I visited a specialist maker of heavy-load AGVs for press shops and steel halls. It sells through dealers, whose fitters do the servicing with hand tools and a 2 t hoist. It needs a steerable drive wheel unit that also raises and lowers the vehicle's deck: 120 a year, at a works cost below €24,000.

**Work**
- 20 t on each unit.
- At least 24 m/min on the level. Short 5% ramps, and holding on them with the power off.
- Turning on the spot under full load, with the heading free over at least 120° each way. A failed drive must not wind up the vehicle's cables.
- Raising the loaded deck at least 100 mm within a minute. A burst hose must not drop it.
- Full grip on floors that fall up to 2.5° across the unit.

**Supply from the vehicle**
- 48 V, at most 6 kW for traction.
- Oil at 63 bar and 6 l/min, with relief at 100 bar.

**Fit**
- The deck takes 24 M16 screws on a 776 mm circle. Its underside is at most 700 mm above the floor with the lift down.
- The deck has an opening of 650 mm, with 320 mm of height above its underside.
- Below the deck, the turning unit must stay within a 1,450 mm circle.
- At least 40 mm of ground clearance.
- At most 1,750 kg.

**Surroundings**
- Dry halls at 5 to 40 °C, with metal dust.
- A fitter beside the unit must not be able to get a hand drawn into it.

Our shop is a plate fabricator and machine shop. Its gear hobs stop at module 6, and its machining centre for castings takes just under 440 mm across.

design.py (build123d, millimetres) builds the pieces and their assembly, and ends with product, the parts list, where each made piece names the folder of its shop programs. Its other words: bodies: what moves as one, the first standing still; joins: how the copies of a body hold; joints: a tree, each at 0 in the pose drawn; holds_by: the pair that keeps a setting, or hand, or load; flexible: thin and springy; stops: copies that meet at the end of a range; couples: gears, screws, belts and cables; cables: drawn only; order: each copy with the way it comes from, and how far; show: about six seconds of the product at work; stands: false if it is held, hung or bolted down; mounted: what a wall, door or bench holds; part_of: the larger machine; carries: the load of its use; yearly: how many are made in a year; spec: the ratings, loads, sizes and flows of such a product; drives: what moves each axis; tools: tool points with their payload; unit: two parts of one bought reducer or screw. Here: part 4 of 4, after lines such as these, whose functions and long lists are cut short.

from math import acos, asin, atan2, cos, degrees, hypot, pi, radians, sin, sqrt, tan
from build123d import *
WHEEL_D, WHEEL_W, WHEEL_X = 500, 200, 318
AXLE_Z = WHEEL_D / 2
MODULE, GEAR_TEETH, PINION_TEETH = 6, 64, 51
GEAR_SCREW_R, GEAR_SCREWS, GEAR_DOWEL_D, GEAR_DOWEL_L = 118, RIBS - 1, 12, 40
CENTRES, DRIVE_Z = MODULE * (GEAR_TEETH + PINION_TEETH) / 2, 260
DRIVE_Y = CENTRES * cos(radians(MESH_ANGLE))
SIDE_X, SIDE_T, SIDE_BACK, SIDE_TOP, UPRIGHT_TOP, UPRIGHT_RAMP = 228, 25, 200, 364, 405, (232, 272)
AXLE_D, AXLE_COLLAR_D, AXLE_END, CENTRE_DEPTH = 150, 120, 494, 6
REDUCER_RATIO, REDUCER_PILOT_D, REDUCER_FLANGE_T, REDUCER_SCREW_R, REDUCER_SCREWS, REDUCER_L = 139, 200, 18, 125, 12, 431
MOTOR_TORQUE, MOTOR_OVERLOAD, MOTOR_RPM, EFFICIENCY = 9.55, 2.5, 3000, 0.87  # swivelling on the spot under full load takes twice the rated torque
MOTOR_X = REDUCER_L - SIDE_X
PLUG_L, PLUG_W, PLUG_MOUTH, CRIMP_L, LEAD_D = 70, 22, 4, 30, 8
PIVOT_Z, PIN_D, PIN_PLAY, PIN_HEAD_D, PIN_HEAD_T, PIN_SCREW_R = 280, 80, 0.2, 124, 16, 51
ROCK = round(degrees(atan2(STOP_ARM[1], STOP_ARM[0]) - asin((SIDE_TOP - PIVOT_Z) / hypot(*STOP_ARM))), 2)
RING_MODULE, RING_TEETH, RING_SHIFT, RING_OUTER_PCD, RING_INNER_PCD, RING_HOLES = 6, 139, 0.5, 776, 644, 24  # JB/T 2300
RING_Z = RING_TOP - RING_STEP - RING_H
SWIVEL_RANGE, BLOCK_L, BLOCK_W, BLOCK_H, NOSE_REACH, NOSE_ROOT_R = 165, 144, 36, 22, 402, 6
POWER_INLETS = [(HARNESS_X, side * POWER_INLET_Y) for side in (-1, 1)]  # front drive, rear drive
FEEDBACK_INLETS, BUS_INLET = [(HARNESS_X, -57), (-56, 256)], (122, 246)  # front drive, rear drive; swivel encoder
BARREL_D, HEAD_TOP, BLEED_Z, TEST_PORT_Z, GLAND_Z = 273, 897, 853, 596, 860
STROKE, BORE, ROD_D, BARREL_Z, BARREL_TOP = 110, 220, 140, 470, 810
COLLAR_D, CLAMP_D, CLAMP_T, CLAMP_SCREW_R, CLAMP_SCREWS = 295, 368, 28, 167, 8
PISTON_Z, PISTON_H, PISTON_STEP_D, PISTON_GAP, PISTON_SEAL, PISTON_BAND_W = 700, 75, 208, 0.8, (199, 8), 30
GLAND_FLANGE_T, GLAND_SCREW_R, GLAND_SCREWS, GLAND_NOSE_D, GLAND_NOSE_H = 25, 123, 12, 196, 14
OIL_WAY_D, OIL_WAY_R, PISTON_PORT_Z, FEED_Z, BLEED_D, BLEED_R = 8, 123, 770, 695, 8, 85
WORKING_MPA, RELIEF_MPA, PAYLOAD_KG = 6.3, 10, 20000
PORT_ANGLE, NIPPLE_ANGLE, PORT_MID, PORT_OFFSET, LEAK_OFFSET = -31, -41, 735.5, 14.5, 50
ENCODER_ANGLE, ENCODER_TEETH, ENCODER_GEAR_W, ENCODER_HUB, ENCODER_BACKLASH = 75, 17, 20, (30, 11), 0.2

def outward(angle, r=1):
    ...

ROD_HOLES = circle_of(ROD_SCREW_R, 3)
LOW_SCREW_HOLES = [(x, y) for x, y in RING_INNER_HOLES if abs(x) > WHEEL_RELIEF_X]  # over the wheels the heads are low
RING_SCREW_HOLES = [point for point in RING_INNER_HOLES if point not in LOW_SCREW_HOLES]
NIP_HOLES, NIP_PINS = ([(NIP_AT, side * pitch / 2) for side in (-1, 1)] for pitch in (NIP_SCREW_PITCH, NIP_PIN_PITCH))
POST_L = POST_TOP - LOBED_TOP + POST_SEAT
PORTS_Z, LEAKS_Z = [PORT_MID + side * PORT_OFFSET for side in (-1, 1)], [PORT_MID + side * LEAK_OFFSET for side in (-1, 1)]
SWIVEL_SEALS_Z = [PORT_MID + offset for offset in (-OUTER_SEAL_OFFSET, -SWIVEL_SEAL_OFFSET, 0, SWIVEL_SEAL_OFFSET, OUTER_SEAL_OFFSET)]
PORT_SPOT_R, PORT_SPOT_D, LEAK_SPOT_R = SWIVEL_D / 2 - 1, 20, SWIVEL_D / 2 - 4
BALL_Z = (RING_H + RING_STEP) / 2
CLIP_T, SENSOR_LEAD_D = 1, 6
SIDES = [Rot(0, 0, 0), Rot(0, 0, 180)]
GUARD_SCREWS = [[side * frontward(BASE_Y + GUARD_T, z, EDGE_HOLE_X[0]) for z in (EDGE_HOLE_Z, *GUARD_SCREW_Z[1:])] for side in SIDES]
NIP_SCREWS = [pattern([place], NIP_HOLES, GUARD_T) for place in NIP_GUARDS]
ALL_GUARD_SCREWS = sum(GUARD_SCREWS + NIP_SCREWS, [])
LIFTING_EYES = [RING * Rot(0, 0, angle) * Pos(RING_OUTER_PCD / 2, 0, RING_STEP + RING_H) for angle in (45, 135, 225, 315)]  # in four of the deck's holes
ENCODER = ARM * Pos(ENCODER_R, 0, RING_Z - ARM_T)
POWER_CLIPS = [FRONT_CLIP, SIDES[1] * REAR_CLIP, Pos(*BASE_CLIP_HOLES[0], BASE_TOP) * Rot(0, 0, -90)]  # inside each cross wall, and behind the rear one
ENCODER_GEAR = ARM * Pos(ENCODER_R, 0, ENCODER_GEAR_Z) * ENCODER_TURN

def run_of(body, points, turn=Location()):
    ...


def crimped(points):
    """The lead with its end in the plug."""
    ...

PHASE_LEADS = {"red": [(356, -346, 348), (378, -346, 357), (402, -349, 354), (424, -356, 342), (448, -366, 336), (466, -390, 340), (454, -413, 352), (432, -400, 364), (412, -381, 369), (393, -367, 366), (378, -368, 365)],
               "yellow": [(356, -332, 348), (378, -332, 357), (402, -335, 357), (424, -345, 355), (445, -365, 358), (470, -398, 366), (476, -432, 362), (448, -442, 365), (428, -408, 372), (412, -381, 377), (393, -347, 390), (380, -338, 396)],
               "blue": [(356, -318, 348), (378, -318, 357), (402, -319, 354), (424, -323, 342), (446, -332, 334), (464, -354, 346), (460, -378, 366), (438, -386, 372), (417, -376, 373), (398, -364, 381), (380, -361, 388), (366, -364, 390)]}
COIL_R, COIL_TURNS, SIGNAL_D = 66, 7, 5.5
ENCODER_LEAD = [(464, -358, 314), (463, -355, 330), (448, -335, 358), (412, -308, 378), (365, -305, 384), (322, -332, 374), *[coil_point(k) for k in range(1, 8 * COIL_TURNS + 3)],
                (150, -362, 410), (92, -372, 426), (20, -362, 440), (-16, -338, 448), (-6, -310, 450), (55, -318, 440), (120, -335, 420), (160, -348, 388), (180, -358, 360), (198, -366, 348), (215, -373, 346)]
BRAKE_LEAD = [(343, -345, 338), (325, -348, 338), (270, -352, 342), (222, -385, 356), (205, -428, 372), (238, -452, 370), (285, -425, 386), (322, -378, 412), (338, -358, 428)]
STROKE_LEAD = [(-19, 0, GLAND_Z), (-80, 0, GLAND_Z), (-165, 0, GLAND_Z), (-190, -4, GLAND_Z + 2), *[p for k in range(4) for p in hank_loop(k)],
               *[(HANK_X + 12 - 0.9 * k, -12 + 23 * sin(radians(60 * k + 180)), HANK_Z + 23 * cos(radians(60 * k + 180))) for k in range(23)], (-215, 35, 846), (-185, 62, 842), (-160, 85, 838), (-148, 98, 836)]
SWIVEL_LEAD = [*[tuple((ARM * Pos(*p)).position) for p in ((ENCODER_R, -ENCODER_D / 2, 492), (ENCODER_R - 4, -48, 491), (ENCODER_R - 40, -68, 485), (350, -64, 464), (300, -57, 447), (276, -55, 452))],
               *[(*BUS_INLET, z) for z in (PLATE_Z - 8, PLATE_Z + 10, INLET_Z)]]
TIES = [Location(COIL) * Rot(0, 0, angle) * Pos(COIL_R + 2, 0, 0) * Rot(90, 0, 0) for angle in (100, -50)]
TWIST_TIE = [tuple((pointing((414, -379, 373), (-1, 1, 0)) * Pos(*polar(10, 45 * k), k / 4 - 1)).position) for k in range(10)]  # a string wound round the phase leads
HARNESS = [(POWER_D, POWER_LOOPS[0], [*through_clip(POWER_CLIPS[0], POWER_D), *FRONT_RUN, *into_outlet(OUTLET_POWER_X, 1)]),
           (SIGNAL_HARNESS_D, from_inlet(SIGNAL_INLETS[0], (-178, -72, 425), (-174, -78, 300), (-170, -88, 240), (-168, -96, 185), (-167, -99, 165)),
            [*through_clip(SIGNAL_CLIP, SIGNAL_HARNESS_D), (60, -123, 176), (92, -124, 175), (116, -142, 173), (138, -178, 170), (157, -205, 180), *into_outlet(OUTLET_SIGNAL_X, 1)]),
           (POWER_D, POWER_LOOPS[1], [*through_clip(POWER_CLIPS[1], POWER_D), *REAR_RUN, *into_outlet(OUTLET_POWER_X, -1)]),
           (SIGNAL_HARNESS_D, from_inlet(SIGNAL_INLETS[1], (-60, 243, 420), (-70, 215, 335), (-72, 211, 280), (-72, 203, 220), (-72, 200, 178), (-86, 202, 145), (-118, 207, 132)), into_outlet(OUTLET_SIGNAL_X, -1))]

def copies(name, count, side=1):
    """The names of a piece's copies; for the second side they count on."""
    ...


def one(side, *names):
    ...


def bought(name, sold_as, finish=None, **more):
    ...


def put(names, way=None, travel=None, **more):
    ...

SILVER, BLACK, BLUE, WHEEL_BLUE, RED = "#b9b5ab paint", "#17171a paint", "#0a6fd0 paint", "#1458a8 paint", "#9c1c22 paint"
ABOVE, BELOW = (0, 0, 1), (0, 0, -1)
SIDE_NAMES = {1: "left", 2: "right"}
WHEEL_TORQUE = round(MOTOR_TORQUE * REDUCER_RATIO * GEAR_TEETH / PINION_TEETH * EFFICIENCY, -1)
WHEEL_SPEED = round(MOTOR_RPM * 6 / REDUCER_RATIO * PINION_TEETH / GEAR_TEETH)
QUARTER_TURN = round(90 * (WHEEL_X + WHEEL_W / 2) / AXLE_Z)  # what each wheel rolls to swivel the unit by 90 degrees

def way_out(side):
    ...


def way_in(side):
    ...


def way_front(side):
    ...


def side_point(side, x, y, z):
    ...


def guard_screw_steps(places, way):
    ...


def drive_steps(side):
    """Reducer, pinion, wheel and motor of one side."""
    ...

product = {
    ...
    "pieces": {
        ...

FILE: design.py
        **{f"{name} plug": {"bought": "single-pole cable plug 120 A, crimped", "finish": f"{colour} plastic", "material": "PC V0", "grams": 35} for name, colour in (("Red", "#d8232a"), ("Yellow", "#f5d90a"), ("Blue", "#1fa3dc"))},
        **{name: {"bought": f"ISO4762 {size} with thread lock"} for size, names in {
            "M16x60": ("Ring screw", "Clamp screw"), "M16x40": ("Post screw", "Pinion screw"), "M12x100": ("Lug screw",), "M12x50": ("Gear screw",), "M12x35": ("Gland screw", "Keeper screw"),
            "M10x60": ("Foot screw",), "M10x35": ("Sleeve screw", "Socket screw"), "M8x25": ("Bracket screw", "Pin screw"), "M6x16": ("Clip screw",), "M4x10": ("Encoder screw",)}.items() for name in names},
        **bought("Reducer screw", "ISO4762 M12x35 with thread lock", "blackened steel"), **bought("Motor screw", "ISO4762 M8x25 with thread lock", "blackened steel"), **bought("Lid screw", "ISO4762 M6x16 with thread lock", BLUE),
        **bought("Cap screw", "ISO7380 M6x20 with thread lock", RED), **bought("Guard screw", "ISO7380 M6x20 with thread lock"), **bought("Guard washer", "ISO7089 M6"), **bought("Guard dowel", "ISO2338 5x12"),
        **bought("Outlet screw", "ISO4762 M6x16 with nylon patch"), **bought("Bracket washer", "ISO7089 M8"), **bought("Set screw", "ISO4026 M5x10 with thread lock"), **bought("Gear dowel", "ISO2338 12x40"),
    },
    "bodies": {
        "vehicle": ["Slewing outer ring-1", *copies("Lifting eye", len(LIFTING_EYES)), "Stop block-1", *copies("Block screw", 2), "Swivel housing-1", *copies("Rotary seal", len(SWIVEL_SEALS_Z)), *copies("Swivel wear band", 2), *copies("Leak plug", 2), "Swivel grease nipple-1"],
        "carrier": [*one(1, "Slewing inner ring", "Guide plate", "Barrel", "Cylinder head", "Head O-ring", "Head lid", "Stroke sensor", "Cable gland", "Bleed plug", "Port extension", "Test plug", "Oil way plug", "Gland",
                         "Gland O-ring", "Wiper", "Rod seal", "Clamp ring", "Swivel sleeve", "Leak way plug", "Thrust ring", "Encoder bracket", "Swivel encoder", "Burst valve", "Sensor plug", "Bus inlet"),
                    *[copy for name, count in (("Ring screw", len(RING_SCREW_HOLES)), ("Low ring screw", len(LOW_SCREW_HOLES)), ("Guide sleeve", 4), ("Guide liner", 4), ("Guide wiper", 8), ("Lid screw", 4),
                                               ("Rod wear band", 2), ("Gland screw", GLAND_SCREWS), ("Clamp screw", CLAMP_SCREWS), ("Power inlet", len(POWER_INLETS)), ("Signal inlet", len(FEEDBACK_INLETS)),
                                               ("Sleeve O-ring", 3), ("Bracket wall", 2), ("Bracket top", 2), ("Bracket foot", 2), ("Sleeve screw", 4), ("Foot screw", 4), ("Bracket washer", 2), ("Bracket screw", 2), ("Encoder screw", 3))
                      for copy in copies(name, count)]],
        "encoder pinion": one(1, "Encoder shaft", "Encoder pinion", "Set screw"),
        "rocker": [*one(1, "Lobed plate", "Piston rod", "Rod saddle", "Rod O-ring", "Position magnet", "Spacer", "Piston", "Piston seal", "Piston wear band"),
                   *[copy for name, count in (("Pivot lug", 2), ("Lug cap", 2), ("Lug screw", 4), ("Pivot bush", 2), ("Stop bar", 2), ("Guide post", 4), ("Post socket", 4), ("Post screw", 4), ("Socket screw", 16), ("Rod screw", len(ROD_HOLES)))
                     for copy in copies(name, count)]],
        "frame": [*one(1, "Base plate", "Axle", "Signal clip"), *copies("Power clip", len(POWER_CLIPS)), *copies("Clip screw", len(POWER_CLIPS) + 1),
                  *[copy for side in SIDE_NAMES for copy in one(side, "Side plate", "Cross wall", "Keeper plate", "Pivot pin", "Pin grease nipple", "Grease way plug", "Inner bearing cone", "Outer bearing cone", "Locknut", "Reducer housing",
                                                                "Motor stator", "Red plug", "Yellow plug", "Blue plug", "Encoder plug", "Drive outlet",
                                                                "Guard", "Outer cheek", "Inner cheek", "Nip guard")],
                  *[copy for name, count in (("Keeper screw", 4), ("Pin screw", 8), ("Reducer screw", 2 * REDUCER_SCREWS), ("Motor screw", 8), ("Cable tie", 2 * len(TIES)), ("Outlet screw", 4),
                                            ("Guard dowel", 2 * len(NIP_PINS)), ("Guard washer", len(ALL_GUARD_SCREWS)), ("Guard screw", len(ALL_GUARD_SCREWS))) for copy in copies(name, count)]],
        **{f"{name} wheel": [*one(side, "Wheel core", "Tread", "Wheel gear", "Gear dowel", "Inner bearing cup", "Outer bearing cup", "Hub seal", "Hub cap", "Cap O-ring", "Hub grease nipple"),
                             *copies("Gear screw", GEAR_SCREWS, side), *copies("Cap screw", 4, side)] for side, name in SIDE_NAMES.items()},
        **{f"{name} pinion": one(side, "Pinion", "Reducer output", "End washer", "Pinion screw") for side, name in SIDE_NAMES.items()},
        **{f"{name} rotor": one(side, "Motor rotor", "Reducer input") for side, name in SIDE_NAMES.items()},
    },
    "joins": [
        # MAG fillet welds
        *[[a, b, "weld"] for side in SIDE_NAMES for a, b in ((f"Side plate-{side}", "Base plate-1"), (f"Cross wall-{side}", "Base plate-1"), (f"Cross wall-{side}", "Side plate-1"), (f"Cross wall-{side}", "Side plate-2"),
                                                             (f"Pivot lug-{side}", "Lobed plate-1"), (f"Stop bar-{side}", "Lobed plate-1"), one(side, "Bracket top", "Bracket wall"), one(side, "Bracket foot", "Bracket wall"))],
        *[[*one(side, cheek, "Guard"), "weld"] for side in SIDE_NAMES for cheek in ("Outer cheek", "Inner cheek")],
        *[[*one(side, a, b), how] for side in SIDE_NAMES for a, b, how in (
            ("Tread", "Wheel core", "overmould"), ("Inner bearing cup", "Wheel core", "press"), ("Outer bearing cup", "Wheel core", "press"), ("Hub seal", "Wheel core", "press"), ("Gear dowel", "Wheel core", "press"))],
        *[[*one(side, "Reducer input", "Motor rotor"), "clamp"] for side in SIDE_NAMES],  # the bought hub's slit and screw are not drawn
        *[[*one(k, "Guide liner", "Guide sleeve"), "press"] for k in range(1, 5)], *[[f"Guide sleeve-{k}", "Guide plate-1", "press"] for k in range(1, 5)],
        *[[name, f"Side plate-{side}", "press"] for side in SIDE_NAMES for name in copies("Guard dowel", len(NIP_PINS), side)],
        ["Position magnet-1", "Piston rod-1", "glue"],  # oil-proof epoxy
        ["Piston-1", "Piston rod-1", "glue"],  # screwed on M100 x 3; the glue is its thread lock
        *[[f"Guide wiper-{k + end}", f"Guide sleeve-{k}", "press"] for k in range(1, 5) for end in (0, 4)],
    ],
    "joints": [
        # The swivel has no drive of its own: opposite wheel speeds turn it, and the wheels' grip and brakes hold it.
        # Its stop keeps a dead drive from winding up the vehicle's cables.
        {"name": "swivel", "type": "hinge", "on": "vehicle", "moves": "carrier", "at": [0, 0, RING_Z + BALL_Z], "axis": [0, 0, 1], "range": [-SWIVEL_RANGE, SWIVEL_RANGE], "holds_by": "load"},
        {"name": "swivel encoder", "type": "hinge", "on": "carrier", "moves": "encoder pinion", "at": list(ENCODER.position), "axis": [0, 0, 1]},
        {"name": "lift", "type": "slide", "on": "carrier", "moves": "rocker", "at": [0, 0, PISTON_Z], "axis": [0, 0, -1], "range": [0, STROKE]},
        {"name": "rock", "type": "hinge", "on": "rocker", "moves": "frame", "at": [0, 0, PIVOT_Z], "axis": [0, 1, 0], "range": [-ROCK, ROCK], "holds_by": "load"},  # the floor sets it
        *[{"name": f"{name} {part}", "type": "hinge", "on": "frame", "moves": f"{name} {part}", "at": side_point(side, *point), "axis": [-1, 0, 0]} for side, name in SIDE_NAMES.items()
          for part, point in (("wheel", (WHEEL_X + WHEEL_W / 2, 0, AXLE_Z)), ("pinion", (SIDE_X, DRIVE_Y, DRIVE_Z)), ("rotor", (-MOTOR_X, DRIVE_Y, DRIVE_Z)))],
    ],
    "stops": [*[{"joint": "swivel", "at": way * SWIVEL_RANGE, "between": ["Guide plate-1", "Stop block-1"]} for way in (-1, 1)],
              {"joint": "lift", "at": 0, "between": ["Piston-1", "Cylinder head-1"]}, {"joint": "lift", "at": STROKE, "between": ["Piston-1", "Gland-1"]},
              {"joint": "rock", "at": ROCK, "between": ["Stop bar-1", "Side plate-1"]}, {"joint": "rock", "at": -ROCK, "between": ["Stop bar-2", "Side plate-2"]}],
    "couples": [
        {"follows": "swivel encoder", "drive": "swivel", "ratio": RING_TEETH / ENCODER_TEETH, "between": ["Encoder pinion-1", "Slewing outer ring-1"]},
        *[{"follows": f"{name} pinion", "drive": f"{name} wheel", "ratio": -GEAR_TEETH / PINION_TEETH, "between": one(side, "Pinion", "Wheel gear")} for side, name in SIDE_NAMES.items()],
        *[{"follows": f"{name} rotor", "drive": f"{name} pinion", "ratio": REDUCER_RATIO, "between": one(side, "Reducer input", "Reducer output"), "unit": True} for side, name in SIDE_NAMES.items()],
    ],
    "drives": [
        *[{"joint": f"{name} wheel", "by": one(side, "Motor stator", "Motor rotor"), "rated": WHEEL_TORQUE, "peak": MOTOR_OVERLOAD * WHEEL_TORQUE, "speed": WHEEL_SPEED, "brake": True} for side, name in SIDE_NAMES.items()],
        {"joint": "lift", "by": ["Barrel-1", "Piston-1"], "rated": round(WORKING_MPA * pi * BORE ** 2 / 4, -3), "peak": round(RELIEF_MPA * pi * BORE ** 2 / 4, -3), "speed": 2.5},  # at 6 litres a minute
    ],
    "tools": [{"on": "Axle-1", "at": [0, 0, AXLE_Z], "payload_kg": PAYLOAD_KG}],
    "carries": [{"on": copies("Tread", 2), "newtons": round(9.81 * PAYLOAD_KG), "way": [0, 0, 1]}],

    # Supply, all from the vehicle, where the fuses, the two servo drivers, the stop circuit and the power pack with its relief and shut-off valves sit:
    # - 48 V battery rail, 75 A a motor (190 A for seconds): one driver for each motor, by three 16 mm2 phase leads with 120 A plugs;
    # - 24 V rail, 3 A: each driver's brake output, 1 A, by the brake lead; swivel encoder and stroke sensor, 0.1 A each, with CANopen by M12 plugs;
    # - 5 V from each driver, 0.2 A: the motor's encoder, by the coiled lead. The stop button opens the drivers' STO inputs and drops the brakes.
    # The vehicle's cables follow the swivel in a loop of their own and plug into the inlets on the guide plate. From there a power cable (3 x 16 and 2 x 1.5 mm2)
    # and a signal cable run down to each drive's outlet. The motors' plugs and brake leads reach the outlets, and hang free until the unit is installed.
    "cables": [
        *[{"d": LEAD_D, "finish": f"{colour} rubber", "through": run_of("frame", crimped(PHASE_LEADS[name]), side)} for side in SIDES for name, colour in (("red", "#e8402a"), ("yellow", "#f2c50f"), ("blue", "#2456d6"))],
        *[{"d": d, "finish": "black rubber", "through": run_of("frame", lead, side)} for side in SIDES for d, lead in ((SIGNAL_D, ENCODER_LEAD), (4.5, BRAKE_LEAD))],
        *[{"d": 1.5, "finish": "white plastic", "through": run_of("frame", TWIST_TIE, side)} for side in SIDES],
        *[{"d": SENSOR_LEAD_D, "finish": "#e8641e rubber", "through": run_of("carrier", lead)} for lead in (STROKE_LEAD, SWIVEL_LEAD)],
        *[{"d": d, "finish": "black rubber", "through": run_of("carrier", hanging) + run_of("frame", rising)} for d, hanging, rising in HARNESS],
    ],
    # The motors come with their leads and plugs on; welded groups are bored and painted before anything else goes on them
    "order": [
        put("Base plate-1"), put(copies("Cross wall", 2), ABOVE, 20), *[put(f"Side plate-{side}", way_out(side), 30) for side in SIDE_NAMES],
        *[step for side in SIDE_NAMES for step in (
            {"group": f"pin {side}", "steps": [put(f"Pivot pin-{side}"), put(f"Grease way plug-{side}", way_front(3 - side), 20), put(f"Pin grease nipple-{side}", way_in(side), 20)]},
            put(f"@pin {side}", way_front(side), 120), put(copies("Pin screw", 4, side), way_front(side), 40), put(f"Pivot bush-{side}", way_front(3 - side), 60))],
        put("Axle-1", way_out(1), 2 * AXLE_END),
        *[step for side in SIDE_NAMES for step in (put(f"Keeper plate-{side}", BELOW, 30), put(copies("Keeper screw", 2, side), way_out(side), 40))],
        {"group": "upper unit", "steps": [
            put("Guide plate-1"), put(copies("Power inlet", len(POWER_INLETS)) + copies("Signal inlet", len(FEEDBACK_INLETS)) + ["Bus inlet-1"], ABOVE, 20),
            *[step for k in range(1, 5) for step in (
                {"group": f"guide {k}", "steps": [put(f"Guide sleeve-{k}"), put(f"Guide liner-{k}", BELOW, 100)]}, put(f"@guide {k}", ABOVE, 70))],
            put(copies("Guide wiper", 4), ABOVE, 10), put(copies("Guide wiper", 4, 2), BELOW, 10),  # once the guide liners are bored to size
            put(one(1, "Slewing inner ring", "Slewing outer ring"), ABOVE, 60), put(copies("Ring screw", len(RING_SCREW_HOLES)) + copies("Low ring screw", len(LOW_SCREW_HOLES)), BELOW, 80),
            put("Stop block-1", BELOW, 20), put(copies("Block screw", 2), BELOW, 60),
            {"group": "cylinder", "steps": [
                put("Barrel-1"), put("Oil way plug-1", BELOW, 20), put("Burst valve-1", outward(0), 20),
                {"group": "head", "steps": [put("Cylinder head-1"), put("Head O-ring-1", in_place="opened")]}, put("@head", ABOVE, 50),
                {"group": "ram", "steps": [
                    put("Piston rod-1"), put("Rod O-ring-1", in_place="opened"), put("Spacer-1", ABOVE, 20), put("Position magnet-1", ABOVE, 20),
                    {"group": "piston", "steps": [put("Piston-1"), put(one(1, "Piston seal", "Piston wear band"), in_place="opened")]}, put("@piston", ABOVE, 90)]},
                put("@ram", BELOW, 320),
                {"group": "gland", "steps": [put("Gland-1"), put([*one(1, "Gland O-ring", "Wiper", "Rod seal"), *copies("Rod wear band", 2)], in_place="opened")]},
                put("@gland", BELOW, 180), put(copies("Gland screw", GLAND_SCREWS), BELOW, 50)]},
            put("@cylinder", BELOW, 410), put("Clamp ring-1", BELOW, 90), put(copies("Clamp screw", CLAMP_SCREWS), BELOW, 70),
            put("Port extension-1", outward(0), 20), put("Test plug-1", outward(0), 20),
            {"group": "oil swivel", "steps": [
                put("Swivel sleeve-1"), put("Leak way plug-1", BELOW, 20), put(copies("Sleeve O-ring", 3), in_place="opened"),
                {"group": "housing", "steps": [put("Swivel housing-1"), put(copies("Rotary seal", len(SWIVEL_SEALS_Z)) + copies("Swivel wear band", 2), in_place="opened"),
                                               put(copies("Leak plug", 2), outward(PORT_ANGLE), 20), put("Swivel grease nipple-1", outward(NIPPLE_ANGLE), 20)]},
                put("@housing", BELOW, 140), put("Thrust ring-1", BELOW, 20),
                *[step for side in SIDE_NAMES for step in (
                    {"group": f"bracket {side}", "steps": [put(f"Bracket wall-{side}"), put(f"Bracket top-{side}", ABOVE, 20), put(f"Bracket foot-{side}", way_front(3 - side), 20)]}, put(f"@bracket {side}", BELOW, 20))],
                put(copies("Sleeve screw", 4), BELOW, 40)]},
            put("@oil swivel", ABOVE, 370), put(copies("Foot screw", 4), BELOW, 80),
            {"group": "encoder", "steps": [put("Encoder bracket-1"), put(one(1, "Swivel encoder", "Encoder shaft"), BELOW, 40), put(copies("Encoder screw", 3), ABOVE, 20), put("Encoder pinion-1", ABOVE, 30),
                                           put("Set screw-1", (ENCODER_GEAR * Pos(1, 0, 0)).position - ENCODER_GEAR.position, 20)]},
            put("@encoder", BELOW, 90), put(copies("Bracket washer", 2), BELOW, 10), put(copies("Bracket screw", 2), BELOW, 30),
            {"group": "rocker", "steps": [
                put("Lobed plate-1"), put(copies("Pivot lug", 2) + copies("Stop bar", 2), BELOW, 20),
                put(copies("Guide post", 4), ABOVE, 30), put(copies("Post socket", 4), ABOVE, POST_L), put(copies("Post screw", 4), BELOW, 50), put(copies("Socket screw", 16), ABOVE, 50),
                put("Rod saddle-1", ABOVE, 20)]},
            put("@rocker", BELOW, 240), put(copies("Rod screw", len(ROD_HOLES)), BELOW, 70),
            put("Stroke sensor-1", ABOVE, 280), put("Cable gland-1", outward(180), 20), put("Bleed plug-1", outward(0), 20), put("Head lid-1", ABOVE, 20), put(copies("Lid screw", 4), ABOVE, 20),
            put(copies("Lifting eye", len(LIFTING_EYES)), ABOVE, 40), put("Sensor plug-1", ABOVE, 20)]},
        put("@upper unit", ABOVE, 220),
        put(copies("Lug cap", 2), BELOW, 240), put(copies("Lug screw", 4), BELOW, 240),
        put(one(1, "Power clip", "Signal clip"), path=[[0, 15, 0], [0, 0, -160]]), put(["Clip screw-1", "Clip screw-4"], path=[[0, 40, 0], [0, 0, -160]]),
        put("Power clip-2", path=[[0, -15, 0], [0, 0, -160]]), put("Clip screw-2", path=[[0, -40, 0], [0, 0, -160]]), put("Power clip-3", ABOVE, 25), put("Clip screw-3", ABOVE, 25),
        *[step for side in SIDE_NAMES for step in (
            put(copies("Guard dowel", len(NIP_PINS), side), way_out(side), 20), put(f"Nip guard-{side}", way_out(side), 20), *guard_screw_steps(NIP_SCREWS[side - 1], way_out(side)))],
        *drive_steps(1), *drive_steps(2),
        *[step for side in SIDE_NAMES for step in (
            {"group": f"guard {side}", "steps": [put(f"Guard-{side}"), put(f"Inner cheek-{side}", BELOW, 20), put(f"Outer cheek-{side}", way_out(side), 20)]},
            put(f"@guard {side}", path=[[0, 0, 40], [300 * v for v in way_front(side)]]), *guard_screw_steps(GUARD_SCREWS[side - 1], way_front(side)))],
    ],
    "show": [
        {"move": {"left wheel": 120, "right wheel": 120}, "seconds": 1.2},
        {"move": {"swivel": 90, "left wheel": 120 - QUARTER_TURN, "right wheel": 120 + QUARTER_TURN}, "seconds": 1.6},
        {"move": {"lift": STROKE, "left wheel": 240 - QUARTER_TURN, "right wheel": 240 + QUARTER_TURN}, "seconds": 1.2},
        {"move": {"rock": 3}, "seconds": 0.4}, {"move": {"rock": -3}, "seconds": 0.6},
        {"move": {"rock": 0, "lift": 0, "swivel": 0, "left wheel": 240, "right wheel": 240}, "seconds": 1.6}],
    "spec": {"grams": 1573000,
             "volts": 48, "watts": 6000,
             "loads": [{"in": "Barrel-1", "bar": 10 * RELIEF_MPA}],
             "flows": [{"of": "hydraulic oil", "bar": 10 * WORKING_MPA, "in": [*polar(PORT_SPOT_R - 3, PORT_ANGLE), z], "out": end, "bore": 4}  # to the rod side, which lowers, and the piston side, which lifts
                       for z, end in zip(PORTS_Z, ([BORE / 2 + 2, 0, TEST_PORT_Z], [BLEED_R, 0, BLEED_Z]))]},
}
